# Hand-held phone gimbal: product brief

## Who needs it, and why
People who film themselves, at a desk or walking, get shaky pictures and have nobody to hold the camera. They need a motorised three-axis gimbal that steadies a phone in the hand and also stands on a table.

## Goals
- Steady pictures in portrait and landscape.
- It follows a face and lights it, with any camera app. Owners who don't want this can leave it at home.
- One hand aims, zooms, focuses and records.
- The phone comes off in a few seconds, and the balance setting is kept.

## Targets
- Phones 64 to 82 mm wide and up to 160 mm long, 170 to 400 g with case and clip-on lens.
- Turning range, measured without a phone: pan without end, roll at least 300°, tilt at least 280°.
- Grip no more than 40 mm across where the fingers close.
- Mass no more than 650 g, table stand included.
- On a table, the phone's middle is at least 250 mm up, and 400 g does not tip it.
- 5 hours of filming with a balanced phone, at an average of 2 W.
- Dry use in air up to 40 °C.

## Must fit
- Photo accessories with the 1/4-20 UNC thread, both ways. The screw stands out 4.5 to 5 mm.
- USB-C charging plugs with a body of 12.35 x 6.5 mm.
- Accessories with a cold-shoe foot to ISO 518, 18.6 x 2 mm.

## Business
- 50,000 a year.
- Factory cost no more than $40, for a shop price of $119.
- The maker assembles small consumer electronics. It cannot wind motors or cut gears, and its line works with hand tools, simple jigs and small bench machines.

# The design

## Design decisions

**1. One motor, used three times.** A 400 g phone that sits 10 mm out of balance asks for 0.4 x 9.81 x 10 = 39 N mm. A bought 32 mm hollow-shaft motor holds 45 N mm continuously. At 68 N mm/A and 4 ohm, the 39 N mm takes 0.57 A and 1.3 W. Small geared servos would be lighter, but their backlash shows in the picture at each reversal. The cost aim rules out a motor size for each axis, so all three share motor, driver board, end cap and lock slider.

**2. The roll axis leans 45°.** From the handle up, the order is pan, roll, tilt. A level roll axis would put a 40 mm housing behind the phone, where a wide-angle lens sees it. Leaning it drops the roll joint 85 x sin 45° = 60 mm below the tilt axis. The tilt axis stands 11 mm ahead of the pan axis, so that the phone offsets the roll motor's weight.

**3. Only pan gets a slip ring.** It stands in the pan motor's bore. Roll and tilt have finite targets, so their wires simply twist. A lug on each rotor housing meets an 8° rib in the stator cup, which stops roll after 335° and tilt after 320°.

**4. The head slides to balance.** The clamp's centre lies 29.8 mm to one side of the roll axis. The sliding head is estimated at 249 g, with 8,640 g mm on the other side. In landscape, a 160 mm phone stands about 15 mm further out, to clear the bracket's foot. On a fixed arm, 400 g would then leave 400 x 44.8 - 8,640 = 9,280 g mm, or 91 N mm with the roll axis level, which is twice what the motor holds. The bar therefore slides from -20 to +10 mm.
- The roll arm is die-cast aluminium, since its weight works against the phone's. The pan arm's weight does nothing for the roll balance, so the 650 g limit makes it filled nylon.
- A 30 g brass disc on the tilt motor's cap, 86 mm from the roll axis, helps against the phone. Without it the head would have 219 g and 6,050 g mm, and at the bar's stop 400 g in landscape would leave 400 x 34.8 - 6,050 - 219 x 10 = 5,680 g mm, or 56 N mm. The roll motor would then hold only about 368 g. Steel would be cheaper, but it could disturb the motor's sensing magnet. The cap under the disc is set in epoxy, since tape could let go in a drop. The price is that this motor's wiring cannot be reached again without breaking the bond.
- An M3 screw clamps the bar through a wedge-shaped shoe. Its disc spring is squeezed 0.15 mm at 1,240 N/mm, which gives 186 N. Turning the lever 150° lifts the screw 0.21 mm and frees the bar.

**5. Both jaws move together.** With one moving jaw, the middle of an 82 mm phone would lie 9 mm from that of a 64 mm one. At 400 g that is 35 N mm, most of a motor's strength. A 12-tooth pinion between two racks keeps every phone centred. The springs (0.54 N/mm, 56.5 mm free) press with 12.4 N at 64 mm and 17.3 N at 82 mm. The clamp swivels a quarter turn for landscape. The right jaw has a slot for the cold-shoe foot, 19.2 x 2.5 mm at its mouth.

**6. The phone leaves with its clamp.** Taking the phone out of the jaws would lose its place in them. Instead, the clamp's bracket drops into a tapered dovetail on the tilt drum, and a cam lever wedges it there. The balance bar is not touched.

**7. One cell in the grip.** Five hours at 2 W need 10 Wh, and one 18650 cell stores 3.7 x 3.4 = 12.6 Wh. Two cells abreast would need 37.2 mm plus 2 x 3.8 mm of wall and sleeve, or 44.8 mm, which is over the 40 mm limit. One cell fits a 35 mm grip. The thumb reaches a joystick, two buttons, a zoom ring and a focus wheel, and the forefinger a trigger.

**8. Folding legs.** A fixed foot wide enough to stand on could not be held. Three legs swing out from a hub and fold into a longer grip. The feet reach about 101 mm from the axis, so the tipping line is at least 50 mm away. With a 400 g phone, at least 9.6 N stands on them, so tipping takes 480 N mm. With the bar set to the phone, the worst imbalance is about 40 N mm; with the bar at its wrong end, about 220.

**9. The face tracker is a separate module.** Camera, processor and lamps sit in a small housing on a spring-pin connector with an 8 N magnet, so they work without the phone's app and pull off by hand. They give off up to 0.65 W. A 0.8 mm aluminium spreader takes the processor's heat to the side wall.

**10. The pan motor's base is bonded in.** Only 2.4 mm lies between the stator and the handle's wall, too little for screw bosses beside it. The base's wedge-shaped rim sits in a V groove of both shells, with epoxy on its flanks. The price is that the handle cannot be reopened without breaking the bond.

## Making the pieces

- **Filled nylon, moulded** (hub, legs, pan base, pan arm, saddle, clamp shoe, arm cover, drum, release plate, levers, clamp, jaws): open channels, thick places cored out, racks in the line of draw.
- **PC-ABS, moulded** (shells, caps, controls): draft on the walls, side openings on the parting line.
- **PC, moulded** (tracker, window, diffuser): a weldable rim.
- **Aluminium, die cast** (pan hub, roll arm, bracket): open shapes, with slides for the motor cup. Slanted and tapped holes are drilled in jigs.
- **Acetal, moulded** (lock sliders): a thin leaf that clicks over a ridge.
- **Sintered steel** (pinion): spur teeth straight from the die, since the maker cannot cut gears.
- **Headed steel** (stud, clamp screw), **turned brass** (tripod socket, balance weight), **stamped aluminium** (spreader), **moulded TPE** (grip sleeve), **pressed rubber** (pads, feet), **coiled steel** (jaw springs).
- **Circuit boards:** FR4, etched, populated and reflowed.
- **Bought:** motors, slip ring, cell, display, switches, joystick, encoder, camera, processor, connector, USB-C socket, lens, light pipe, thermal pad, screws, threaded inserts, pins, disc and wave springs.

## Assembly

1. Put trigger, main board, cell, socket and encoder in the rear shell.
2. Screw the pan motor and its board to the pan base, fit the slip ring, and lay the base in epoxy in the groove.
3. Fit the controls in the front shell and close the handle with four screws. Add sleeve, base cap and wheel.
4. Fit the pan lock and pan hub, then the pan arm with its lock, roll motor and saddle.
5. Build the roll arm with lock, tilt motor, cover, drum and release plate. Lay it in the saddle; fit shoe, screw and lever.
6. Solder and test the wiring, then close the three motor caps. Set the tilt motor's cap in epoxy, and bond the balance weight on it.
7. Add tracker, phone clamp, release lever and tripod.

## Check against the brief

- **Phone width 64 to 82 mm:** met, about 57 to 92 mm.
- **400 g, 160 mm long:** met by estimate. Centred, it balances with the bar at +5 mm, and a 170 g phone at -8.5 mm. In landscape it must stand about 15 mm off centre to clear the bracket's foot. At the bar's stop this leaves 400 x 34.8 - 8,640 - 249 x 10 = 2,790 g mm, or 27 N mm with the roll axis level, which the motor holds.
- **Turning without a phone:** met; pan endless, roll 335°, tilt 320°. The roll motor holds the empty head with the bar at -20 mm: 8,640 - 249 x 20 = 3,660 g mm, or 36 N mm. In portrait, a long phone's end meets the roll arm before the tilt stop.
- **Grip:** met, 35 mm.
- **Mass:** not shown yet. The estimate is 580 to 610 g with the balance weight, which may be only 40 g under the limit; a complete gimbal has to be weighed before release.
- **Phone's middle 250 mm up:** met, 296 mm.
- **No tipping:** met, 480 against about 220 N mm with the bar set wrong.
- **5 hours:** met, 12.6 / 2 = 6.3 h. The tracker shortens it: with the tracker's 0.65 W on top it would be 12.6 / 2.65 = 4.8 h, and 5.2 h once that falls to 0.4 W.
- **40 °C:** missed by the tracker. At an estimated 65 K/W it would reach about 82 °C, and its processor is to switch lamps and camera off at 70 °C. In a 25 °C room it runs near 67 °C, where the lamps begin to dim. The tracker's heat must fall to 0.4 W, since 40 + 0.4 x 65 = 66 °C; whether a slower processor and weaker lamps still follow and light a face has to be tested, and the 65 K/W measured, since 68 K/W would already dim the lamps. How warm the motors and the cell get in such air is still to be measured.
- **Threads, USB-C:** met; the screw stands out 4.8 mm, and the plug's opening is 13 x 7 mm, in front of the socket on the main board's edge.
- **Cold shoe:** met in landscape, where the slot faces up. In portrait it faces the bracket's foot, with 36.8 - 26.2 = 10.6 mm between them beside an 82 mm phone, so thicker accessories need a slot in the left jaw too. Draft narrows the 19 mm deep slot from 19.2 x 2.5 mm at its mouth to 18.8 x 2.1 mm at its end. With a mouth of 2.3 mm, a 2 mm foot would wedge about 14 mm in.
- **Steady pictures, face following and light, one-hand use, quick removal:** to be tested. The tracker can come off in a drop.
- **$40:** not costed. The shared motors, boards, caps and locks, the single slip ring and the moulded racks serve it, but only prices for the bought parts, pieces and labour can settle it.
- **50,000 a year with hand tools and jigs:** not shown. Motors and pinion come finished, but threading and soldering the wires and curing the epoxy have to be timed in a trial run.

## Open points

The model that follows does not have these changes yet:
- **Tracker's heat:** it holds up the release, until 0.4 W is shown to be enough to follow and light a face, and low enough to stay under 67 °C in air of 40 °C.
- **Cold shoe in portrait:** a second slot, in the left jaw.

design.py (build123d, millimetres) builds the pieces and their assembly, and ends with product, the parts list, where each made piece names the folder of its shop programs. Its other words: bodies: what moves as one, the first standing still; joins: how the copies of a body hold; joints: a tree, each at 0 in the pose drawn; stops: copies that meet at the end of a range; couples: gears, screws, belts and cables; followers: pushed along until they touch; springs: their two ends; cables: drawn only; order: each copy with the way it comes from, and how far; show: about six seconds of the product at work; limbs: a latch, tab or flap that bends as part of its piece; carries: the load of its use; yearly: how many are made in a year; spec: the ratings, loads, sizes and flows of such a product; turn: leaves its place by turning. Part 1 of 3:

FILE: design.py
"""Three-axis phone gimbal with a tracker module, on a folding tripod."""
from math import acos, asin, cos, degrees, pi, radians, sin, tan

from build123d import *


ADD, CUT, KEEP = Mode.ADD, Mode.SUBTRACT, Mode.INTERSECT
DRAFT, FINE = 1, 0.6  # degrees: usual, and on faces that fit
WALL = 1.8
PILOT, CLEAR = 1.7, 2.4  # holes for the 2.2 screws

# Tripod
HUB_R, HUB_Z, HUB_H = 17.5, 24.4, 17.6
LEG_ANGLES, LEG_SLOPE = (-90, 30, 150), 15
PIVOT_R, PIVOT_H, KNUCKLE_R, SLOT_W = 10.5, 4.2, 5, 15.4
KNUCKLE_Y, WAVE_H = (-7.62, 7.27), 0.85  # the knuckle's cheeks; its wave washer, which is squeezed to 0.5
KNUCKLE_FLAT = 4.3  # from the pivot to the flat that keeps the gate's vestige off the hub
PIN_L, PIN_HOLE, PIN_SIDES = 22, 3, (1, 1, -1)  # the side that each pin is pressed in from
LEG_L, FOOT_X = 99, (82, 95)
LEG_CHANNEL = [(-10, -4), (10, -4), (9.7, 0.8), (6.8, 3.1), (-6.8, 3.1), (-9.7, 0.8)]
TRIPOD_D, TRIPOD_PITCH = 6.35, 1.27  # 1/4-20 UNC tripod thread, ISO 1222
STUD_AF, STUD_HEAD, STUD_L, STUD_OUT, THREAD_START = 10, 3, 8.3, 4.8, 2
SOCKET_AF, SOCKET_D, SOCKET_NECK, SOCKET_L = 12, 10, 5, 9

# Handle: x across, y up from its base, z toward the user
HANDLE_Z = HUB_Z + HUB_H
GRIP_R, TUBE_R, CAP_H, NECK_Y, TOP_Y, BARREL_R = 17.5, 15.5, 8, 102.5, 149, 20.4
HEAD_W, HEAD_H, HEAD_Y, FACE_Z, HEAD_WALL = 40.5, 46.4, 126, 27, 2
FLARE = [(92, GRIP_R, GRIP_R, 0.5**0.5), (95.5, 17.6, 18.3, 0.75), (99, 18.1, 20.6, 0.85), (NECK_Y, 18.8, 24.3, 1)]  # height, side, front, fullness
RIB_Y, RIB_PITCH, RIB_SLANT, RIB_COUNT, RIB_DEPTH = (12, 91.5), 5.3, 40, 17, 0.55
WINDOW_W, WINDOW_H, WINDOW_Y = 30, 16, 136.2
STICK_AT, MODE_AT, SHUTTER_AT = (-7.5, 116.3), (8.3, 123.7), (8.3, 112.7)
WHEEL_D, WHEEL_L, WHEEL_X, WHEEL_Y, FLUTES = 30.5, 10.4, -21.2, 124.3, 28
SHELL_SCREWS = [(-6.5, 13), (6.5, 13), (-5.8, 129.3), (5.8, 129.3)]
SHELL_SLOT, BOSS_TOP = 0.6, 132.75  # the lower two's play along the handle; the upper bosses' flat under the pan driver board
PANEL_Z, PANEL_SCREWS = 19.5, [(0, 108), (0, 124)]  # control board
MAIN_Z, MAIN_SCREWS, USB_Y = -1.6, [(9, 100), (-6.5, 122.3)], 116  # main board
TRIGGER_AT, ENCODER_X, WHEEL_HOLE, CELL_Y, CELL_D, CELL_L = (0, 112), -17.3, 7.2, 17.5, 18.6, 69
SWITCH_H, KEY_TRAVEL, STICK_PIVOT, STICK_TILT, ZOOM_TURN, BOARD = 7, 0.3, 2.6, 12, 15, 1

# Motor joints: z runs from the seam into the rotor's housing, and the arm leaves toward -y
POD_R, BORE_R, CUP_L, CAP_L, SEAM = 20, 18.2, 13.3, 2.7, 0.5
MOTOR_R, ROTOR_Z, STATOR_Z, FLOOR_Z, BULKHEAD_Z, DRIVER_Z = 16, 5.6, -7.4, 8, -9.2, -10
ROTOR_SCREWS = [(9.5, 0), (-9.5, 0), (0, 9.5), (0, -9.5)]
STATOR_SCREWS = [(12 * cos(radians(a)), 12 * sin(radians(a))) for a in (90, 210, 330)]
STOP_RIB, ROLL_RANGE, TILT_RANGE = 8, (-167.5, 167.5), (-172, 148)  # degrees
LOCK_Y, LOCK_TRAVEL, LOCK_END, RIDGE_Y = -22.6, 2.7, -27.4, -35.5
LOCK_PAD, LOCK_PLAY = 21.8, 0.08  # the pan lock's seat on the back of the handle; play on each face of a wall
CENTRE_Z, PAN_Z, ROLL_LEAN, ROLL_SEAM, TILT_SEAM = 296, 188, 45, -85, 68.3
AHEAD = 11  # the tilt axis stands ahead of the pan axis, so that the phone balances the roll motor

# Arms
ARM_T, ARM_WALL, PAN_ARM_W, PAN_CHAMFER, PAN_LOW, PAN_TOP = 10.5, 2.4, 21, 2.7, 3.8, 11
TONGUE_Z, TONGUE_TOP, TONGUE_SCREWS = -13, -8, [(x, y) for x in (-5, 5) for y in (-30.5, -38)]
BAR_TOP, BAR_H, BAR_W, BAR_END, BAR_KNEE, BAR_CHAMFER = -65, 12, 14, -35, 39, 1.6
TICKS, BAR_TRAVEL = range(-20, 31, 2), (-20, 10)
BAR_STOP, WIRE_POST, WIRE_ROOM = 28, 6.4, 3  # the stop lugs; the wires' post, and the room left beside it at either stop
COVER_T, COVER_TAP, COVER_SCREWS = 1.6, 5.5, [(-30, -70), (31, -70), (61.5, -49.9)]
WEIGHT_R, WEIGHT_T = 16.5, 4.2  # 30 g of brass on the tilt motor's cap
SADDLE_H, SADDLE_W, SHOE_Z, LEVER_Y, LEVER_Z, LEVER_H, LEVER_L, LEVER_OPEN = 20, 31, 15.4, 13.8, 18.5, 3.7, 25, 150
SHOE_PEGS, SCREW_AF, SCREW_HEAD, SCREW_L = [(-8.5, 12.3), (8.5, 12.3)], 5, 2, 8
KEEPER_D, KEEPER_PITCH, KEEPER_TAP, KEEPER_Z = 1.6, 0.35, 2.8, 3  # the small screw that keeps the lever on
# DIN 2093 disc springs: outside, inside, thickness, free height, fitted height. They give 186, 36 and 58 N
CLAMP_DISC, CAM_DISC, SWIVEL_DISC = (8, 3.2, 0.4, 0.6, 0.45), (8, 4.2, 0.2, 0.45, 0.3), (10, 5.2, 0.25, 0.55, 0.33)

# Tilt drum, quick release and tracker: x forward, y up, z toward the phone
DRUM_L, PLATE_Z, RAIL_Z, PLATE_W = 18.3, 21.8, 25.6, 31
SENSOR_Z, PLATE_SCREWS, PLATE_SEAT = 12, [(x, y) for x in (-7, 7) for y in (-10.5, 10.5)], 15.7
CAM_AT, CAM_NECK, CAM_LEAN, CAM_OPEN = (18, 0), 2, 22, 70  # the lever's lean is its spare travel
CAM_R, CAM_THROW, CAM_PUSH, SCALLOP_R, CAM_PEG, CAM_PEG_D = 7.4, 0.9, 200, 8, 8.1, 4  # it pushes toward CAM_PUSH degrees
CAM_BEVEL, TENON_TOP, TENON_END, LEAD_IN = 25, 10.8, -14, 1.5
TRACKER_Z, TRACKER_X, TRACKER_Y, TRACKER_WALL = (3.7, 18), (-14, 25), (6.3, 35.7), 1.3
TRACKER_MID, LENS_Y, LENS_D, PIPE_Y, PIPE_D, LAMP_Y = sum(TRACKER_Z) / 2, 13.3, 3.7, 18.2, 1.4, (19.4, 34.3)
LAMP_X, LAMP_ENDS, POGO, POGO_Y = 18.7, (11.5, 34.1), (15, 4), 21.2
CHIP_Y, CHIP_W, CHIP_T, GAP_PAD = 19.4, 7, 0.95, 0.5  # the tracker's processor and its thermal pad
SPREADER_T, SPREADER_X, SPREADER_Y, SPREADER_R, SPREADER_HOLE = 0.8, (-10, 14.8), (25, 33.6), 2.5, (0, 29.3)
TAB_X, TAB_Y, TAB_H = LAMP_X - CHIP_T - GAP_PAD, (CHIP_Y - 3, CHIP_Y + 3), 9.6  # the spreader's tab on that pad
SPREADER_NECK = [(10, SPREADER_Y[0]), (10, 20.5), (SPREADER_X[1], TAB_Y[0])]  # it passes the connector's seat and the drum

# Phone clamp: x across, y up, z from its back toward the phone
CLAMP_X, CLAMP_Y, CLAMP_W, CLAMP_H, CLAMP_D = -29.8, 13, 52, 43, 8.6  # CLAMP_Y balances the tilt axis with a phone in
JAW_X, JAW_W, JAW_D, JAW_TRAVEL, PAD_PITCH = 37, 13, 27, (-6.5, 11), 1.9
ROD_Y, ROD_Z, SEAT_X, LUG_X, LUG_T, TAIL_X = 16.5, 5.2, -22, 8.5, 3, 17.4
MODULE, TEETH, PRESSURE, SHIFT, ROOT_FILLET, BACKLASH, JOURNAL = 0.6, 12, 20, 0.3, 0.2, 0.12, 3.2  # the pinion between the jaws' racks
PITCH_R, RACK_Y = MODULE * TEETH / 2, MODULE * (TEETH / 2 + SHIFT)
SLIDE_Z, SLIDE_PLAY = 5.8, 0.15  # where the two slides pass each other
SPRING_D, SPRING_WIRE, SPRING_FREE, SPRING_L = 6, 0.65, 56.5, LUG_X - SEAT_X
CLAMP_SCREWS = [(23.2, ROD_Y), (-23.2, -ROD_Y)]
BRACKET_Y, BRACKET_T, BRACKET_H, FOOT_X0, FOOT_H = CLAMP_Y + 3.8, 4.2, 24, 36.8, 35
SWIVEL_LUG, SWIVEL_ARC, SWIVEL_NECK = 8, 40, 5

# Where the harnesses are plugged or soldered in, in each board's own plane
DRIVER_PLUGS = {"in": (4, -11.5), "out": (11.5, 2.6), "motor": (-3.8, -11)}
MAIN_PLUGS = {"cell": (-5, 92), "bus": (-5, 105.8), "panel": (5.6, 105.4), "wheel": (-6.4, 115.4)}
PANEL_PLUGS = {"main": (-9.5, 116), "display": (9, 121)}
SENSOR_PLUGS = {"in": (0, -6.6), "tracker": (0, 5.6)}
LAMP_PLUG = (0, 31.6)
THICK, MEDIUM, THIN = 0.8, 0.7, 0.39  # over the insulation: 26 AWG for the bus, 28 AWG for JST ACH plugs, 32 AWG for JST SUR

UPRIGHT, ALONG_Y = Rot(90, 0, 0), Rot(-90, 0, 0)
HANDLE = Pos(0, 0, HANDLE_Z) * UPRIGHT
PAN = Pos(0, 0, PAN_Z)
CENTRE = Pos(0, -AHEAD, CENTRE_Z)
ROLL = CENTRE * Rot(ROLL_LEAN, 0, 0) * Pos(0, 0, ROLL_SEAM)
ARM = CENTRE * Rot(ROLL_LEAN, 0, 0) * UPRIGHT
CUP_ON_ARM = Pos(TILT_SEAM, 0, 0) * Rot(0, -90, 0)
TILT, DRUM = ARM * CUP_ON_ARM, CENTRE * UPRIGHT * CUP_ON_ARM
CLAMP = CENTRE * Pos(CLAMP_X, CLAMP_Y) * UPRIGHT
FLIP, HALF_TURN = Rot(0, 180, 0), Rot(0, 0, 180)
PAN_LOCK = PAN * Pos(0, LOCK_PAD, PAN_LOW - LOCK_TRAVEL - LOCK_Y) * ALONG_Y * HALF_TURN


# ---------------------------------------------------------------- features
def drawn(sketch, z0, z1, mode=ADD, draft=DRAFT):
    """Extrudes a sketch from z0 to z1, narrowing by the draft on its way."""
    solid = Solid.extrude(sketch.face(), Vector(0, 0, z1 - z0))
    if draft:
        solid = solid.draft(solid.faces().sort_by(Axis.Z)[1:-1], Plane.XY, draft if z1 > z0 else -draft)
    add(solid.moved(Pos(0, 0, z0)), mode=mode)


def block(w, h, z0, z1, at=(0, 0), r=0, mode=ADD, draft=DRAFT):
    """A drafted pad or pocket, w x h at z0, with corners of radius r."""
    with BuildSketch() as sketch, Locations(at):
        SlotOverall(max(w, h), 2 * r, rotation=90 * (h > w)) if 2 * r == min(w, h) else RectangleRounded(w, h, r) if r else Rectangle(w, h)
    drawn(sketch, z0, z1, mode, draft)


def turned(points, at=(0, 0), mode=ADD):
    """Revolves (radius, z) points about z."""
    with BuildSketch(Plane.XZ) as sketch:
        Polygon(*points, align=None)
    add(Solid.revolve(sketch.sketch.face(), 360, Axis.Z).moved(Pos(*at)), mode=mode)


def post(d, z0, z1, at=(0, 0), mode=ADD, draft=DRAFT):
    """A drafted boss or cored hole, d across at z0."""
    turned([(0, z0), (d / 2, z0), (d / 2 - abs(z1 - z0) * tan(radians(draft)), z1), (0, z1)], at, mode)


def hole(d, z0, z1, at=(0, 0)):
    post(d, z0, z1, at, CUT, 0)


def countersunk(d, head, z0, z1):
    """A hole from z0 to z1 with a 90 degree countersink at z0."""
    way = 1 if z1 > z0 else -1
    turned([(0, z0 - way), (head / 2, z0 - way), (head / 2, z0), (d / 2, z0 + way * (head - d) / 2), (d / 2, z1), (0, z1)], mode=CUT)


def profile(plane, points, start, end, mode=ADD):
    """Extrudes a polygon along the normal of its plane."""
    with BuildSketch(plane.offset(start)) as sketch:
        Polygon(*points, align=None)
    add(Solid.extrude(sketch.sketch.face(), plane.z_dir * (end - start)), mode=mode)


def sector(r0, r1, middle, angle, z0, z1, mode=ADD, draft=FINE):
    """A part of a ring, centred on the direction middle."""
    with BuildSketch() as sketch:
        with BuildLine():
            inner, outer = (CenterArc((0, 0), r, middle - angle / 2, angle) for r in (r0, r1))
            Line(inner @ 0, outer @ 0), Line(inner @ 1, outer @ 1)
        make_face()
    drawn(sketch, z0, z1, mode, draft)


def hexagon(flats, z0, z1, mode=ADD):
    with BuildSketch() as sketch:
        RegularPolygon(flats / 2, 6, major_radius=False)
    drawn(sketch, z0, z1, mode, 0)


def rim(part, end):
    """The outer edges of the top (-1) or bottom (0) face."""
    return part.faces().sort_by(Axis.Z)[end].outer_wire().edges()


# ---------------------------------------------------------------- tripod
def make_stud():
    with BuildPart() as stud:
        hexagon(STUD_AF, -STUD_HEAD, 0)
        post(TRIPOD_D, 0, STUD_L, draft=0)
    return stud.part


STUD = Pos(0, 0, HUB_H + STUD_OUT - STUD_L)


def hub_slot():
    """Its roof stops the open leg, its back the folded one."""
    roof = lambda r: PIVOT_H + KNUCKLE_R / cos(radians(LEG_SLOPE)) - (r - PIVOT_R) * tan(radians(LEG_SLOPE))
    with BuildPart() as slot:
        profile(Plane.XZ, [(0, -1), (19, -1), (19, roof(16) + 7), (16, roof(16)), (0, roof(0))], -9, 9)
        block(20, SLOT_W + 0.1, -1, 18, (PIVOT_R - KNUCKLE_R + 9.85, 0), mode=KEEP, draft=FINE)
    return slot.part


def make_hub(drilled=True):
    with BuildPart() as hub:
        turned([(0, 0), (HUB_R, 0), (HUB_R - 0.15, HUB_H - 2.2), (HUB_R - 2.2, HUB_H), (0, HUB_H)])
        post(6.5, 0, 8.5, mode=CUT)  # cored from both ends
        for angle, side in zip(LEG_ANGLES, PIN_SIDES):
            with Locations(Rot(0, 0, angle)):
                add(hub_slot(), mode=CUT)
                post(2.6, 0, 8, (-12.3, 0), CUT)
                sector(7.8, 14, 60, 106, HUB_H, 13, CUT, DRAFT)
                if drilled:
                    with Locations(Pos(PIVOT_R, 0, PIVOT_H) * ALONG_Y):
                        hole(PIN_HOLE, side * HUB_R, -side * (PIN_L / 2 + 0.2))
        add(STUD * make_stud(), mode=CUT)
    return hub.part


def make_leg():
    """x runs from the pivot to the tip. Three folded legs close to a grip as round as the hub."""
    with BuildPart() as leg:
        with BuildSketch(Plane.YZ.offset(7)):
            with BuildLine():
                Polyline((-14.7, -1), (-14.2, -2), (-12, -3.3), (12, -3.3), (14.2, -2), (14.7, -1))
                ThreePointArc((14.7, -1), (0, HUB_R - PIVOT_R), (-14.7, -1))
            make_face()
        extrude(amount=LEG_L - 7)
        profile(Plane.XZ, [(7, -1), (9, KNUCKLE_R + 1), (9, 9), (6, 9), (6, -4), (7.3, -4)], -16, 16, CUT)  # shoulders
        profile(Plane.XZ, [(0, KNUCKLE_R), (87, KNUCKLE_R), (92, 6.3), (LEG_L, 6.3), (LEG_L, 9), (0, 9)], -16, 16, CUT)  # flat back
        profile(Plane.XZ, [(LEG_L, -1), (LEG_L - 1.2, 5), (LEG_L - 3.5, 8), (LEG_L + 1, 8), (LEG_L + 1, -4), (LEG_L - 1.5, -4)], -16, 16, CUT)
        with BuildSketch(Plane.XZ.offset(-KNUCKLE_Y[1])):  # knuckle, with room for a wave washer on one side
            Circle(KNUCKLE_R)
            Polygon((0, -KNUCKLE_R), (PIVOT_H, -KNUCKLE_R - 0.15), (12, -3), (12, KNUCKLE_R), (0, KNUCKLE_R), align=None)
        extrude(amount=KNUCKLE_Y[1] - KNUCKLE_Y[0])
        profile(Plane.XZ, [(-KNUCKLE_FLAT, 0), (0.1 - KNUCKLE_FLAT, 4), (-6, 4), (-6, -4), (0.1 - KNUCKLE_FLAT, -4)], -9, 9, CUT)
        for x0, x1 in ((13.5, FOOT_X[0] - 2), FOOT_X):  # channel and the foot's pocket
            add(leg_pocket(x0, x1), mode=CUT)
        with BuildPart():  # heel
            profile(Plane.XZ, [(62, 3.5), (66, -3.3), (72, -5), (77, -8.4), (81, -7.4), (81.3, 3.5)], -2, 2)
            block(2 * LEG_L, 2.4, 3.5, -9, mode=KEEP, draft=FINE)
        with Locations((0, -3.2), (0, 2.7)):
            block(6.5, 3.6, -6, 3, (7, 0), 1, CUT)
        with Locations(UPRIGHT):
            hole(3.1, -9, 9)
    return leg.part


def leg_pocket(x0, x1):
    with BuildPart() as pocket:
        profile(Plane.YZ, LEG_CHANNEL, x0, x1)
        block(x1 - x0, 30, -4, 4, ((x0 + x1) / 2, 0), mode=KEEP)
    return pocket.part


def make_foot():
    floor = lambda x: (x * sin(radians(LEG_SLOPE)) - HUB_Z - PIVOT_H) / cos(radians(LEG_SLOPE))
    x0, x1 = FOOT_X[0] - 0.4, FOOT_X[1]
    with BuildPart() as foot:
        profile(Plane.XZ, [(x0, -3.3), (x0 + 0.4, floor(x0 + 0.4)), (x1, floor(x1)), (x1, -3.3)], -10.4, 10.4)
        profile(Plane.YZ, [(-12, -3.3), (12, -3.3), (0, 0.3 - PIVOT_R)], x0, x1, KEEP)  # three feet nest when folded
        add(leg_pocket(*FOOT_X))
        block(7, 12, 4, -2, (sum(FOOT_X) / 2, 0), 2, CUT)
    return foot.part


# ---------------------------------------------------------------- handle
PAN_Y = PAN_Z - HANDLE_Z
BASE_Y = PAN_Y + (STATOR_Z + BULKHEAD_Z) / 2
BASE_EDGE = (BULKHEAD_Z + 0.15, STATOR_Z - 0.15)  # the land of the pan base's rim
BASE_FLAT = BORE_R - 0.6  # a flat on that rim keeps the gate's vestige off the groove's floor
LOCK_ON_SHELL = HANDLE.inverse() * PAN_LOCK


def shell_holes(d, z0, z1, mode=CUT, draft=0):
    """In the rear shell's screw bosses. The upper two locate the halves; the lower two are slotted for the mouldings' scatter."""
    for place in SHELL_SCREWS[:2]:
        block(d, d + SHELL_SLOT, z0, z1, place, d / 2, mode, draft)
    for place in SHELL_SCREWS[2:]:
        post(d, z0, z1, place, mode, draft)

def shell_room(side):
    """The hollow of the front (1) or rear (-1) shell, less its ribs and bosses."""
    bore, barrel, deep = TUBE_R - WALL, BARREL_R - HEAD_WALL, side * (FACE_Z if side > 0 else BARREL_R)
    with BuildPart() as ribs:
        for y in (32, 73):  # cradles for the cell
            block(32, 1.6, side * 15, 0, (0, y), draft=FINE)
        block(32, 2.8, side * 15, 0, (0, SOCKET_NECK - 1.25), draft=FINE)
        for x in (-1, 1):  # cheeks for the socket's hexagon, braced to the wall
            block(1.6, 7.6 - side, side * 15, 0, (x * (SOCKET_AF / 2 + 0.8), SOCKET_NECK + 1.6), draft=FINE)
            block(9, 1.6, side * 15, 0, (x * (SOCKET_AF / 2 + 5), SOCKET_L - 0.7), draft=FINE)
        block(32, 1.6, side * 15, side * 5, (0, CELL_Y + CELL_L + 1.7), draft=FINE)
        for y in (-2.15, 2.15):  # V groove, in which the pan base's rim is bonded
            block(42, 2.4, deep, 0, (0, BASE_Y + y), draft=FINE)
        block(9, 12, 0, 19.5, (0, PAN_Y + STATOR_Z), mode=CUT)  # for the pan motor's wires
        with Locations(ALONG_Y):
            hole(SOCKET_D + 0.1, 0, SOCKET_NECK + 0.5), hole(CELL_D + 0.3, CELL_Y, CELL_Y + CELL_L), hole(33.3, 130, TOP_Y)
            turned([(0, BASE_Y - 2.18), (16, BASE_Y - 2.13), (barrel, BASE_Y - 0.745), (barrel, BASE_Y + 0.745), (16, BASE_Y + 2.13), (0, BASE_Y + 2.18)], mode=CUT)
    with BuildPart() as room:
        with Locations(ALONG_Y):
            turned([(0, 0), (bore, 0), (bore, NECK_Y + 1.8), (barrel - 1.2, NECK_Y + 2.2), (barrel, NECK_Y + 5), (barrel, TOP_Y + 2), (0, TOP_Y + 2)])
        if side > 0:
            block(HEAD_W - 2 * HEAD_WALL, HEAD_H - 2 * HEAD_WALL, -1, FACE_Z - HEAD_WALL, (0, HEAD_Y), 5, draft=FINE)
            block(WINDOW_W, WINDOW_H - 0.4, FACE_Z, FACE_Z - 4, (0, WINDOW_Y), 3, CUT)
            block(2, 7, FACE_Z, FACE_Z - 2.6, (WINDOW_W / 2, WINDOW_Y), mode=CUT)  # backs the pocket for the window's gate
            with Locations(*PANEL_SCREWS):
                post(4.8, FACE_Z, PANEL_Z, mode=CUT), post(PILOT, PANEL_Z, FACE_Z - 1.2, draft=0)
        else:
            block(11, 15.4, deep, 0, (ENCODER_X + 1.6, WHEEL_Y), mode=CUT, draft=FINE)  # cell for the encoder
            with BuildPart(mode=ADD):
                block(8.2, 12.4, 0, deep, (ENCODER_X + 1.7, WHEEL_Y), draft=FINE)
                with Locations(ALONG_Y):
                    post(2 * barrel, 110, TOP_Y, mode=KEEP, draft=0)
            block(1.6, 4, deep, MAIN_Z - BOARD, (-6.2, 125.3), mode=CUT, draft=FINE)  # web between two bosses
            with Locations(*MAIN_SCREWS):
                post(5, deep, MAIN_Z - BOARD, mode=CUT, draft=FINE), post(PILOT, MAIN_Z - BOARD, -9, draft=0)
        add(ribs.part, mode=CUT)
        if side < 0:
            block(9, 4, deep, -16.5, (0, BASE_Y), mode=CUT)  # keys the pan base
            with Locations(LOCK_ON_SHELL):  # room for the pan lock's foot and leaf
                block(7.5, 10, -6, -ARM_WALL, (0, LOCK_END + 4.7)), block(5.4, 12, -6, -ARM_WALL, (0, RIDGE_Y + 3.2))
                lock_ridge(CUT)
            with BuildPart(mode=CUT):
                with Locations(*SHELL_SCREWS):
                    post(7.5, deep, 0, draft=FINE)
                block(30, 2 * BOSS_TOP, deep, 0, mode=KEEP, draft=FINE)
            shell_holes(4.8, 0, -1, ADD)
        else:
            with Locations(*SHELL_SCREWS):
                post(5.2, deep, -1, mode=CUT, draft=FINE), post(PILOT + 0.1, -1, 7.5, draft=FINE)
    return room.part


def usb_opening():
    """It takes the body of a USB-C plug, 12.35 x 6.5."""
    with BuildPart() as opening:
        block(7, 13, 17.5, 23, r=1.2, draft=0)
    return opening.part


def make_shell(side):
    with BuildPart() as shell:
        if side > 0:
            block(HEAD_W, HEAD_H, 0, FACE_Z, (0, HEAD_Y), 7, draft=FINE)
            chamfer(rim(shell, -1), 2.5)
        with Locations(ALONG_Y):
            turned([(0, 0.5), (TUBE_R, 2.2), (TUBE_R, NECK_Y), (18.8, NECK_Y + 0.2), (BARREL_R, NECK_Y + 4.5), (BARREL_R, TOP_Y - 0.2), (0, TOP_Y + 1.8)])
        block(3, 17.5, 0, side * 3, (-19.5, 134.8), 1)  # pad behind the wheel
        block(3, 80, 0, -TUBE_R - 0.8, (0, NECK_Y - 39), draft=DRAFT)  # keys the grip sleeve
        block(10, 18.6, -TUBE_R, -LOCK_PAD, (0, TOP_Y - 9.5), 1.5)  # seat of the pan lock
        split(bisect_by=Plane.XY, keep=Keep.TOP if side > 0 else Keep.BOTTOM)
        if side > 0:
            with Locations(*SHELL_SCREWS):
                post(6, -1, 1, draft=0)
        add(shell_room(side), mode=CUT)
        with Locations(Pos(0, WHEEL_Y) * Rot(0, -90, 0)):
            hole(WHEEL_HOLE, 17.5, 23)
        with Locations(Pos(0, USB_Y) * Rot(0, 90, 0)):
            add(usb_opening(), mode=CUT)
        if side > 0:
            block(WINDOW_W + 0.2, WINDOW_H + 0.2, FACE_Z, FACE_Z - 1, (0, WINDOW_Y), 3, CUT, 0)
            block(2, 5, FACE_Z, FACE_Z - 1.6, (WINDOW_W / 2 - 0.9, WINDOW_Y), mode=CUT, draft=0)  # for the window's gate
            block(26.6, 12.6, FACE_Z, FACE_Z - 2.6, (0, WINDOW_Y), 0.5, CUT, 0)  # for the display and its tail
            block(7, 1.6, FACE_Z, FACE_Z - 4.1, (0, WINDOW_Y - 5.3), mode=CUT, draft=0)
            turned([(0, FACE_Z), (7.9, FACE_Z), (7.7, FACE_Z - 0.5), (4.5, FACE_Z - 1), (4.5, FACE_Z - 2.1), (0, FACE_Z - 2.1)], STICK_AT, CUT)
            block(10.3, 5.1, FACE_Z, FACE_Z - 2.1, MODE_AT, 2.55, CUT, 0)
            hole(12.4, FACE_Z, FACE_Z - 2.1, SHUTTER_AT)
        else:
            block(9.8, 13.8, -22, -17, TRIGGER_AT, 4.9, CUT)
            with Locations(LOCK_ON_SHELL):
                neck_slot(CUT)
            shell_holes(5.1, -22, -3, draft=FINE), shell_holes(CLEAR, -3, 0)
    return shell.part


def make_grip():
    arc, groove = 33, 3.5  # radii of a groove along and across; it runs out toward the sides
    with BuildPart() as grip:
        for height, side, front, full in FLARE:
            with BuildSketch(Plane.XY.offset(height)):
                with BuildLine():
                    for x, y, weight in ((side, side, 0.5**0.5), (-side, side, 0.5**0.5), (-side, -front, full), (side, -front, full)):
                        Bezier((x, 0), (x, y), (0, y), weights=[1, weight, 1])
                make_face()
        loft()
        post(2 * GRIP_R, CAP_H, FLARE[0][0], draft=0)
        for k in range(RIB_COUNT):
            with BuildPart(mode=CUT):
                with Locations(Pos(0, arc - GRIP_R - groove + RIB_DEPTH, RIB_Y[0] - 3 + k * RIB_PITCH) * Rot(0, -RIB_SLANT, 0) * Rot(0, 0, 90)):
                    Torus(arc, groove)
                block(44, 22, *RIB_Y, (0, -11), mode=KEEP, draft=0)
        hole(2 * TUBE_R - 0.7, CAP_H, NECK_Y)  # it is stretched over the shells
        block(2.5, 2, NECK_Y, NECK_Y - 80, (0, TUBE_R - 0.15), mode=CUT, draft=0)
    return grip.part


def make_base_cap():
    with BuildPart() as cap:
        turned([(SOCKET_D / 2 + 0.1, 0), (15.3, 0), (GRIP_R - 0.06, 2.7), (GRIP_R, CAP_H), (TUBE_R + 0.25, CAP_H), (TUBE_R + 0.18, 2), (SOCKET_D / 2 + 0.1, 2)])
    return cap.part


def make_socket():
    with BuildPart() as socket:
        turned([(0, 0), (SOCKET_D / 2 - 0.4, 0), (SOCKET_D / 2, 0.4), (SOCKET_D / 2, SOCKET_NECK), (0, SOCKET_NECK)])
        hexagon(SOCKET_AF, SOCKET_NECK, SOCKET_L)
        hole(TRIPOD_D, 0, SOCKET_L)
    return socket.part


def make_window():
    with BuildPart() as window:
        block(WINDOW_W, WINDOW_H, 0, 1, r=2.9)
    return window.part


def make_stick_cap():
    with BuildPart() as cap:
        turned([(0, 0), (5.65, 0), (5.6, 1.2), (4.1, 3.5), (3.5, 3.5), (2.8, 3.1), (0, 3.1)])
        hole(2.55, 0, 2)
    return cap.part


def make_mode_button():
    """Like the other keys, it stands on its switch's plunger at z = 0."""
    with BuildPart() as key:
        block(11.4, 6.2, -2.9, -2, r=3.1)
        block(9.9, 4.7, -2, 1.5, r=2.35)
        chamfer(rim(key, -1), 0.4)
        block(7.6, 2.6, -2.9, 0, r=1.3, mode=CUT)
    return key.part


def make_shutter_button():
    with BuildPart() as key:
        post(9.5, -1.6, 2.2)
        chamfer(rim(key, -1), 0.4)
        hole(2.55, -1.6, 0)
        with BuildPart(mode=CUT):
            post(7, -1.6, 0.7)
            post(4.4, 0.7, -1.6, mode=CUT)
    return key.part


def make_zoom_ring():
    with BuildPart() as ring:
        post(12, 0.2, -4.3, draft=FINE)
        turned([(0, 0.2), (6.5, 0.2), (6.45, 0.8), (5.9, 1.3), (0, 1.3)])
        block(4, 3.6, 0.2, 2.1, (7.1, 0), 0.6, draft=0)
        post(10.1, 1.4, -4.4, mode=CUT, draft=FINE)
        block(1.6, 1.4, -4.3, -2.7, (-4.6, 0), draft=0)  # key
    return ring.part


def make_trigger():
    with BuildPart() as key:
        block(11, 14.4, 6.1, 7.1, r=5.5)
        block(9.2, 13.2, 7.1, 12.4, r=4.6)
        fillet(rim(key, -1), 1)
        block(6.6, 10.6, 6.1, 11, r=3.3, mode=CUT)
        post(2.4, 11.1, 0)
    return key.part


def encoder_shaft(z0, z1, d, mode=ADD, draft=0):
    """The 6 mm shaft of an EC11 encoder, with its flat at 4.5."""
    with BuildSketch() as sketch:
        Circle(d / 2)
        with Locations((0, d / 2 + 0.5)):
            Rectangle(d, 4, mode=CUT)
    drawn(sketch, z0, z1, mode, draft)


def make_wheel():
    r = WHEEL_D / 2
    with BuildPart() as wheel:
        turned([(r - 2.2, 0), (r, 0), (r, WHEEL_L - 1.6), (r - 0.6, WHEEL_L - 0.6), (r - 1.8, WHEEL_L), (0, WHEEL_L), (0, WHEEL_L - 2), (r - 2.4, WHEEL_L - 2)])
        post(9.4, WHEEL_L - 2, 1)
        encoder_shaft(1, WHEEL_L - 2, 6.3, CUT, FINE)
        with PolarLocations(r + 2, FLUTES), Locations(Pos(0, 0, WHEEL_L / 2 - 0.6) * Rot(28, 0, 0)):
            Cylinder(2.45, 15, mode=CUT)
    return wheel.part


# ---------------------------------------------------------------- motor joints
def cup():
    turned([(0, 0), (POD_R, 0), (POD_R, -PAN_CHAMFER), (POD_R - 0.12, -CUP_L), (0, -CUP_L)])


def bulkhead():
    """The stator's seat, with spacers for the driver board behind it and windows under the board's soldered wires."""
    hole(15, STATOR_Z + 1, DRIVER_Z)
    for (x, y), size in ((DRIVER_PLUGS["in"], (8.6, 2.6)), (DRIVER_PLUGS["out"], (2.6, 8.6))):
        block(*size, STATOR_Z + 1, DRIVER_Z, (-x, y), 1.3, CUT, 0)
    with Locations(*STATOR_SCREWS):
        post(4.6, BULKHEAD_Z, DRIVER_Z), hole(2.2, STATOR_Z + 1, DRIVER_Z)


def neck_slot(mode=ADD):
    block(4.2, 10, 0.5, -ARM_WALL - 0.3, (0, LOCK_END + 5), mode=mode, draft=0)


def lock_slot():
    """The lock slider goes in from the motor's room, and the wires pass under it."""
    with BuildPart() as slot:
        block(7.6, 5.2, 0.5, ARM_WALL - ARM_T - 0.5, (0, -18)), block(7.2, 3.2, STATOR_Z, BULKHEAD_Z - 0.4, (0, -16.2))
        neck_slot()
    return slot.part


def lock_ridge(mode=ADD):
    """The lock's leaf clicks over it, and bears on one of its flanks at either end."""
    profile(Plane.YZ, [(RIDGE_Y + y, z - ARM_WALL) for y, z in ((-2.2, 1.4), (-2.2, 0.3), (0, -0.7), (2.2, 0.3), (2.2, 1.4))], -5.2, 5.2, mode)


def lock_notch(angle):
    with BuildPart() as notch, Locations(Rot(0, 0, angle)):
        block(5, 4.4, 0, 3.5, (POD_R - 1, 0))
    return notch.part


def cup_inside():
    """Motor and board rooms, turn stop, and the ridge for the lock's detent."""
    post(2 * BORE_R, 0.5, STATOR_Z, mode=CUT), post(2 * BORE_R, -CUP_L, BULKHEAD_Z, mode=CUT)
    bulkhead()
    sector(16.5, BORE_R + 0.5, 180, STOP_RIB, STATOR_Z, -SEAM)
    add(lock_slot(), mode=CUT)
    lock_ridge()


def rotor_seat(places, bore):
    """Holes for the wires and screws in a floor that stands on a rotor."""
    hole(bore, ROTOR_Z - 1, SHOE_Z)
    with Locations(*places):
        countersunk(2.7, 5.7, FLOOR_Z, ROTOR_Z - 0.5)


def rotor_rim(turn, notch):
    """The lug that ends the turn at the cup's rib, and the lock's notch."""
    lug = 360 - (turn[1] - turn[0]) - STOP_RIB
    middle = notch + 90 - sum(turn) / 2
    sector(16.5, 17.9, middle, lug, ROTOR_Z, -2.5), sector(17.5, BORE_R + 0.5, middle, lug - 2, ROTOR_Z, SEAM)
    add(lock_notch(notch), mode=CUT)


def make_motor_cap():
    with BuildPart() as cap:
        turned([(POD_R - 0.1, 0), (POD_R - 0.12, 0.6), (POD_R - 2, CAP_L - 0.5), (17.1, CAP_L - 0.5), (16.6, CAP_L), (0, CAP_L), (0, 1.3), (16.4, 1.3), (16.9, 0), (16.95, -1.5), (BORE_R - 0.2, -1.5), (BORE_R - 0.15, 0)])
    return cap.part


def make_pan_base():
    """Its rim is a 60 degree wedge, bonded in the shells' groove with 0.1 of toughened epoxy on each flank."""
    high, low = BASE_EDGE[1] + 0.75, BASE_EDGE[0] - 0.75
    with BuildPart() as base:
        turned([(0, BULKHEAD_Z), (16.2, BULKHEAD_Z), (16.3, low), (16.9, low), (BORE_R, BASE_EDGE[0]), (BORE_R + 0.01, BASE_EDGE[1]), (16.9, high), (16.3, high), (16.2, STATOR_Z), (0, STATOR_Z)])
        bulkhead()
        block(7.6, 7, high, low, (0, -18.2), 1, CUT), block(9.3, 5, high, low, (0, 18), mode=CUT)  # for the wires, and for the key and the pan lock
        block(2, 12, high, low, (BASE_FLAT + 1, 0), mode=CUT, draft=0)
    return base.part


def make_lock():
    """Its leaf is drawn free: it stands 0.4 into the ridge's flank, and rises 0.6 more over its crest."""
    top, bump = -ARM_WALL - LOCK_PLAY, RIDGE_Y - LOCK_TRAVEL / 2
    with BuildPart() as lock:
        block(8.5, 6.4, LOCK_PLAY, 3.3, (0, LOCK_Y - 3.2), 0.8)
        block(4, 3, 0.6, 3.1, (0, LOCK_Y + 0.7))  # nose
        block(3.9, LOCK_Y - LOCK_END, top, LOCK_PLAY, (0, (LOCK_Y + LOCK_END) / 2), draft=0)  # neck, foot and detent leaf
        block(7, LOCK_Y - LOCK_END, top, top - 1.95, (0, (LOCK_Y + LOCK_END) / 2), draft=0)
        profile(Plane.YZ, [(LOCK_END, top - 0.7), (bump + 1.2, top - 0.7), (bump, top + 0.4), (bump - 1, top - 0.7), (bump - 1, top - 1.95), (LOCK_END, top - 1.95)], -2.3, 2.3)
    return lock.part


# ---------------------------------------------------------------- pan arm
PAN_IN_ROLL = ROLL.inverse() * PAN
LIP_Y = POD_R + 0.2
C45 = cos(radians(ROLL_LEAN))


def in_roll(y, z):
    """A point of the pan hub's side view, as it lies in the pan arm's."""
    place = (PAN_IN_ROLL * Pos(0, y, z)).position
    return place.Y, place.Z


def pan_profile(inset, start, under):
    """The pan arm's side view, from start up at the cup to its upright end behind the hub. inset moves its upper and front faces in."""
    y, z = in_roll(LIP_Y + inset, 0)
    return [(start, -inset), (y - z - inset, -inset), (y - z + under, under), (start, under)]


def pan_channel(inset, start):
    """The same, open below the hub's top, where the tongue and the wires come in."""
    return [*pan_profile(inset, start, -ARM_T)[:2], *(in_roll(*point) for point in ((LIP_Y + inset, PAN_TOP), (LIP_Y - 0.1, PAN_TOP), (LIP_Y - 0.1, 0))), (start, in_roll(LIP_Y, 0)[1])]


def make_pan_arm():
    with BuildPart() as arm:
        profile(Plane.YZ, pan_profile(0, -10, -2 * ARM_T), -PAN_ARM_W / 2, PAN_ARM_W / 2)
        chamfer([e for e in arm.edges() if abs(e.center().X) > 1 and e.center().Z > -ARM_T - 1 and e.center().Y < -11], PAN_CHAMFER)
        block(PAN_ARM_W, 100, 0, -ARM_T, mode=KEEP)
        cup()
        block(4, 3, 0, -PAN_CHAMFER, (POD_R + 0.3, 2.5), 0.5, draft=0)  # index lug
        with BuildPart(mode=CUT):  # wire channel
            profile(Plane.YZ, pan_channel(ARM_WALL, -POD_R - 0.1), -9, 9)
            block(PAN_ARM_W - 2 * ARM_WALL, 140, -ARM_T - 1, 3, mode=KEEP, draft=FINE)
        cup_inside()
        for x, y in TONGUE_SCREWS:
            block(6.6, 4.8, -2, TONGUE_TOP, (1.18 * x, y), 1.5), hole(PILOT, TONGUE_TOP, -1.7, (x, y))
    return arm.part


def pan_notch():
    """For the pan lock's nose."""
    with BuildPart() as notch:
        block(4.7, 6, PAN_LOW, PAN_LOW + 2.5, (0, LOCK_PAD + 3.1), 0.5, draft=3)
    return notch.part


def make_pan_hub(drilled=True):
    """Its tongue lies in the pan arm's channel and closes it."""
    with BuildPart() as hub:
        with Locations(PAN_IN_ROLL.inverse()):
            profile(Plane.YZ, [(-55, TONGUE_Z), (-POD_R - 0.4, TONGUE_Z), (-POD_R - 0.4, TONGUE_TOP), (-55, TONGUE_TOP)], -9, 9)
        block(15.7, 140, PAN_LOW, 40, mode=KEEP, draft=FINE)
        post(2 * POD_R, PAN_LOW, PAN_TOP)
        block(PAN_ARM_W - 0.4, 6, PAN_LOW, PAN_TOP - PAN_CHAMFER, (0, LIP_Y - 3.1), 0.5)
        post(2 * MOTOR_R + 2, PAN_LOW, ROTOR_Z, mode=CUT, draft=5), post(2 * BORE_R - 0.05, PAN_TOP, FLOOR_Z, mode=CUT, draft=1.2)
        block(5.4, 8, PAN_TOP + 1, FLOOR_Z, (0, POD_R), mode=CUT, draft=3)  # wire groove
        add(pan_notch(), mode=CUT)
        rotor_seat(ROTOR_SCREWS, 7)
        if drilled:
            with Locations(PAN_IN_ROLL.inverse()), Locations(*TONGUE_SCREWS):
                countersunk(CLEAR, 4.2, TONGUE_Z, TONGUE_TOP)
    return hub.part


# ---------------------------------------------------------------- saddle and roll arm
def saddle_outside(mode=ADD):
    turned([(0, SEAM), (POD_R, SEAM), (POD_R - 0.18, SADDLE_H - 3), (POD_R - 3, SADDLE_H), (0, SADDLE_H)], mode=mode)
    for x in (-1, 1):  # flats at the jaws' ends
        block(10, 44, SADDLE_H, FLOOR_Z, (x * (SADDLE_W / 2 + 4.8), 0), mode=CUT)


def saddle_room():
    """The hollow for the motor, and up into both jaws."""
    with BuildPart() as room:
        turned([(0, 0), (BORE_R, 0), (BORE_R - 0.2, SADDLE_H - 3.8), (BORE_R - 2, SADDLE_H - 2), (0, SADDLE_H - 2)])
        block(40, 19.6, SADDLE_H, ROTOR_Z, (0, 0.65), mode=CUT)
        block(40, 20, SADDLE_H, SHOE_Z - 2, (0, 12), mode=CUT)
        block(8, 14, SHOE_Z, FLOOR_Z, (0, LEVER_Y), mode=CUT)
        for x in (-1, 1):
            block(10, 44, SADDLE_H, ROTOR_Z + 0.4, (x * (SADDLE_W / 2 + 3), 0), mode=CUT)
    return room.part


def lip_window():
    """The opening under the saddle's lip."""
    with BuildPart() as window:
        profile(Plane.YZ, [(-7.4, 5), (-7.2, SADDLE_H - 1.88), (-5.7, SADDLE_H - 0.38), (-5.55, 5)], -17, 17)
        block(SADDLE_W - 3, 20, 5, SADDLE_H, mode=KEEP, draft=FINE)
    return window.part


def make_saddle():
    flank, gap = -BAR_W / 2 - 0.05, 1.4
    with BuildPart() as saddle:
        saddle_outside()
        profile(Plane.YZ, [(flank, FLOOR_Z), (flank - 0.13, SADDLE_H), (22, SADDLE_H), (22, SHOE_Z), (BAR_W / 2 + gap + 0.1, SHOE_Z), (BAR_W / 2 + gap, FLOOR_Z)], -22, 22, CUT)
        block(SADDLE_W - 3.4, 2, SADDLE_H - 1.8, SADDLE_H, (0, -7))  # lip over the bar's chamfer
        add(saddle_room(), mode=CUT)
        add(lip_window(), mode=CUT)
        post(WIRE_POST, FLOOR_Z, FLOOR_Z + ARM_WALL, draft=0)
        for x, travel in zip((1, -1), BAR_TRAVEL):  # the ends of these grooves stop the bar's lugs
            block(14, 2.1, FLOOR_Z, FLOOR_Z - 1.4, (x * (BAR_STOP + 7) + travel, 4.65), mode=CUT, draft=0)
        rotor_seat(ROTOR_SCREWS[:2], 4), rotor_rim(ROLL_RANGE, -90)
        hole(4, FLOOR_Z, SHOE_Z, (0, LEVER_Y))
        with Locations(*SHOE_PEGS):
            hole(2.6, SHOE_Z - 2.1, SHOE_Z)
    return saddle.part

def make_shoe():
    """It stands on its heel and on the bar's chamfer, with air under the screw."""
    with BuildPart() as shoe:
        profile(Plane.YZ, [(6, SADDLE_H), (6, SADDLE_H - 0.61), (7.3, SADDLE_H - 1.91), (7.35, SHOE_Z + 0.4), (17, SHOE_Z + 0.4), (17.2, SHOE_Z), (21, SHOE_Z), (21, SADDLE_H)], -21, 21)
        saddle_outside(KEEP)
        with Locations(*SHOE_PEGS):
            post(2.4, SHOE_Z + 0.4, SHOE_Z - 1.8)
        hole(3.3, SHOE_Z, SADDLE_H, (0, LEVER_Y)), hole(8.6, LEVER_Z - CLAMP_DISC[4], SADDLE_H, (0, LEVER_Y))
        for angle, y in ((0, 5.25), (LEVER_OPEN, -0.85)):  # the recess's two walls stop the lever
            with Locations(Pos(0, LEVER_Y) * Rot(0, 0, angle)):
                block(18, 10, SADDLE_H, LEVER_Z, (9, y), mode=CUT)
        block(0.5, 2, SADDLE_H, SADDLE_H - 0.2, (0, 7.6), mode=CUT)  # index tick
    return shoe.part


def make_clamp_screw():
    with BuildPart() as screw:
        hexagon(SCREW_AF, 0, SCREW_HEAD)
        post(3, 0, -SCREW_L, draft=0)
        hole(KEEPER_D, SCREW_HEAD, SCREW_HEAD - KEEPER_TAP)
    return screw.part


def make_lever():
    """Its twelve-point socket is pressed on the clamp screw, without backlash, in steps of 30 degrees, each of which takes up 0.04 of wear or creep."""
    with BuildPart() as lever:
        post(8.2, 0, LEVER_H)
        with BuildPart():
            with BuildSketch(Plane.XZ.offset(-4.2)) as paddle:
                Polygon((0, 0), (13.5, 0), (17.4, -6.6), (LEVER_L, -6.6), (LEVER_L, LEVER_H), (0, LEVER_H), align=None)
                fillet(paddle.vertices().filter_by(lambda v: v.X > 1), 1.6)
            extrude(amount=4)
            block(2 * LEVER_L - 0.1, 3.7, -6.6, LEVER_H, (0, 2.25), mode=KEEP, draft=FINE)
        with Locations(Rot(0, 0, 0), Rot(0, 0, 30)):
            hexagon(SCREW_AF - 0.04, 0, SCREW_HEAD - 0.1, CUT)
        hole(KEEPER_D + 0.2, 0, LEVER_H), post(4.8, LEVER_H, KEEPER_Z - 0.1, mode=CUT, draft=20)
    return lever.part


def arm_outline(inset, start):
    """The roll arm seen square to its bend: y runs along the roll axis, from the tilt axis."""
    x0, x1, y0, y1 = TILT_SEAM + inset, TILT_SEAM + ARM_T - inset, BAR_TOP - inset, BAR_TOP - BAR_H + inset
    inner, outer = BAR_KNEE - BAR_TOP + inset / C45, BAR_KNEE - BAR_TOP + (BAR_H + 0.4 - inset) / C45  # x - y on the slope
    corners = [((BAR_END + inset, y0), 4.2 - inset), ((inner + y0, y0), 3 + inset), ((x0, x0 - inner), 3 + inset), ((x0, start), 0),
               ((x1, start), 0), ((x1, x1 - outer), 14 - inset), ((outer + y1, y1), 18 - inset), ((BAR_END + inset, y1), 4.2 - inset)]
    with BuildSketch() as outline:
        Polygon(*(point for point, _ in corners[::-1]), align=None)
        for point, r in corners:
            if r:
                fillet(outline.vertices().sort_by_distance((*point, 0))[0], r)
    return outline


def post_slot(reach=0):
    """The saddle's wire post runs here, and stays clear of both ends."""
    with BuildPart() as slot, Locations(Pos(-sum(BAR_TRAVEL) / 2, BAR_TOP - BAR_H, 0.6) * ALONG_Y):
        block(BAR_TRAVEL[1] - BAR_TRAVEL[0] + WIRE_POST + 2 * WIRE_ROOM, 7.9, -reach, ARM_WALL + 0.4, r=1, draft=0)
    return slot.part


def make_roll_arm(drilled=True):
    """Die cast: it is stiff, cools the tilt motor, and is the phone's counterweight."""
    back = -BAR_W / 2
    with BuildPart() as arm:
        drawn(arm_outline(0, -14), back, -back, draft=FINE)
        chamfer(rim(arm, 0) + rim(arm, -1), BAR_CHAMFER)
        with Locations(CUP_ON_ARM):
            cup()
        drawn(arm_outline(ARM_WALL, -POD_R - 0.1), back, -back - 2, CUT, FINE)  # wire channel
        for place, angle in zip(COVER_SCREWS, (0, 0, 45)):  # bosses on the inner wall
            with Locations(Pos(*place) * Rot(0, 0, angle)):
                block(5.8, 7, -back - 1.6, back + COVER_T, (0, 0.9), 1, draft=FINE)
                if drilled:
                    hole(2, back + COVER_T, back + COVER_T + COVER_TAP)
        for x in (-1, 1):  # stop lugs
            block(3, 3, back + BAR_CHAMFER, -3.8, (x * (BAR_STOP + 1.5), BAR_TOP - BAR_H + 0.3), draft=0)
        with Locations(CUP_ON_ARM):
            cup_inside()
        add(post_slot(), mode=CUT)
        for x in TICKS:
            block(0.5, 0.8, 3 if x % 10 else 0, -back, (x, BAR_TOP), mode=CUT, draft=0)
    return arm.part


def make_arm_cover():
    with BuildPart() as cover:
        drawn(arm_outline(ARM_WALL + 0.1, -POD_R - 0.2), 0, COVER_T)
        with Locations(*COVER_SCREWS):
            countersunk(2.2, 3.8, 0, COVER_T)
    return cover.part


def make_balance_weight():
    """It helps the roll motor to hold a heavy phone in landscape."""
    with BuildPart() as weight:
        turned([(0, 0), (WEIGHT_R, 0), (WEIGHT_R, WEIGHT_T - 0.6), (WEIGHT_R - 0.6, WEIGHT_T), (0, WEIGHT_T)])
    return weight.part


# ---------------------------------------------------------------- tilt drum and quick release
def pin_window(y0, y1):
    """For the two halves of the tracker's connector."""
    with BuildPart() as window, Locations(Pos(0, 0, TRACKER_MID) * ALONG_Y):
        block(POGO[0] + 0.3, POGO[1] + 0.3, y0, y1, draft=0)
    return window.part


def make_drum():
    with BuildPart() as drum:
        post(2 * POD_R + 0.2, SEAM, DRUM_L - 0.2, draft=FINE)  # short of the plate, which must bear on the sensor board
        post(2 * BORE_R, SEAM, ROTOR_Z, mode=CUT), post(2 * BORE_R, DRUM_L, FLOOR_Z, mode=CUT, draft=FINE)
        with Locations(*PLATE_SCREWS):
            post(5, FLOOR_Z, SENSOR_Z), hole(PILOT, ROTOR_Z, SENSOR_Z)
        rotor_seat(ROTOR_SCREWS, 7), rotor_rim(TILT_RANGE, -90 - ROLL_LEAN)
        block(6, 13, DRUM_L, SENSOR_Z - 0.9, (-POD_R + 0.5, 0), mode=CUT)  # for a USB-C plug
        add(pin_window(15.9, 22), mode=CUT)
    return drum.part


def dovetail(play, top):
    """The bracket's tapered tenon, or with play its slot, upright about the crossing of the axes."""
    neck, tip = TILT_SEAM - RAIL_Z - 1, TILT_SEAM - PLATE_Z - 0.05
    slack = 0.3 if play else 0  # on the lever's side, and beside the far land, so that the cam wedges the far flank
    with BuildPart() as tenon:
        with BuildSketch() as section:
            Polygon((neck, -9.4 - slack), (tip - 0.8, -12 - slack), (tip, -12 - slack), (tip, 12 + slack), (tip - 0.8 + slack * 0.65, 12 + slack), (neck, 9.4), align=None)
            if play:
                offset(amount=play + (top - TENON_TOP) * tan(radians(FINE)), kind=Kind.INTERSECTION)
        drawn(section, top, TENON_END, draft=FINE)
        if not play:  # lead-in
            profile(Plane.YZ, [(LEAD_IN - 11.7, TENON_END), (11.7 - LEAD_IN, TENON_END), (13, TENON_END + 5), (13, top), (-13, top), (-13, TENON_END + 5)], neck - 1, tip + 1, KEEP)
    return tenon.part


def cam_cone(r, z0, z1, at=(0, 0), mode=ADD):
    """The bevel of the cam and of its scallop, which also presses the tenon onto the floor."""
    turned([(0, z0), (r, z0), (r + (z1 - z0) * tan(radians(CAM_BEVEL)), z1), (0, z1)], at, mode)


def polar(r, angle, start=(0, 0)):
    return start[0] + r * cos(radians(angle)), start[1] + r * sin(radians(angle))


CAM_CENTRE = polar(CAM_THROW, CAM_PUSH + 90)  # a rise of 6 degrees, which locks itself
SCALLOP_AT = polar(CAM_R - 0.04 - SCALLOP_R, CAM_PUSH, polar(CAM_THROW, CAM_PUSH + 90, CAM_AT))
CAM_PEG_AT = polar(CAM_PEG, CAM_LEAN + CAM_OPEN - 90 + degrees(asin((1.5 + CAM_PEG_D / 2) / CAM_PEG)), CAM_AT)
PLATE_SIDE = [(-17, DRUM_L), (17.5, DRUM_L), (20.8, 23), (20.6, RAIL_Z), (-16.8, RAIL_Z)]


def make_release_plate():
    with BuildPart() as plate:
        profile(Plane.YZ, PLATE_SIDE, -17, 17)
        block(PLATE_W, 44, DRUM_L, RAIL_Z, (0, 1), 1.5, KEEP)
        post(37.8, DRUM_L, DRUM_L + 1.6)
        block(15, 21.5, DRUM_L, PLATE_Z, (20.3, -0.2), 3)  # ear for the lever
        block(7, 3.4, DRUM_L, 23.3, (17.5, 15.2), 0.8)
        add(DRUM.inverse() * CENTRE * dovetail(0.05, 22), mode=CUT)
        block(25.2, 6, DRUM_L + 1.6, RAIL_Z, (0, 20.4), mode=CUT, draft=0)
        profile(Plane.XY, [(-9, 14), (9, 14), (12.4 + LEAD_IN, 21), (-12.4 - LEAD_IN, 21)], PLATE_Z, RAIL_Z, CUT)  # the rails' flared mouth
        cam_cone(CAM_R + CAM_THROW + 0.2, PLATE_Z, RAIL_Z, CAM_AT, CUT), hole(4, DRUM_L, PLATE_Z, CAM_AT)
        post(CAM_PEG_D, PLATE_Z - 0.5, PLATE_Z + 2.2, CAM_PEG_AT, draft=0)  # stops the open lever
        with Locations(*PLATE_SCREWS):  # pillars that clamp the sensor board
            post(7, DRUM_L, PLATE_SEAT - 1.4), post(5, PLATE_SEAT - 1.4, SENSOR_Z + BOARD)
            post(4.7, PLATE_Z + 1, PLATE_SEAT, mode=CUT), hole(CLEAR, SENSOR_Z, PLATE_SEAT)
    return plate.part


def make_release_lever():
    """Its eccentric wedges the bracket's tenon down and against the far flank of the dovetail."""
    top, heel, long = RAIL_Z - PLATE_Z, PLATE_W / 2 - CAM_AT[0], 28.5
    with BuildPart() as arm:
        block(4, long, 0, top, (heel + 2, -long / 2), 1)
        with BuildPart():  # thumb paddle
            with BuildSketch(Plane.YZ.offset(heel)) as paddle:
                Polygon((-long, 0), (0.2 - long, -7.4), (8 - long, -7.4), (12.3 - long, 0), align=None)
                fillet(paddle.vertices().filter_by(lambda v: v.Y < -1), 2)
            extrude(amount=3)
            block(2.6, 60, 0, -8, (heel + 1.4, 0), mode=KEEP)
    with BuildPart() as lever:
        post(10.8, 0, top)
        add(arm.part, rotation=(0, 0, CAM_LEAN))
        with BuildPart(), Locations(CAM_CENTRE):
            sector(3.5, CAM_R + 3, CAM_PUSH + 5, 60, 0, top - 0.3), cam_cone(CAM_R, 0, top, mode=KEEP)
        hole(8.3, CAM_NECK - CAM_DISC[4], top), hole(4.15, 0, top)
    return lever.part
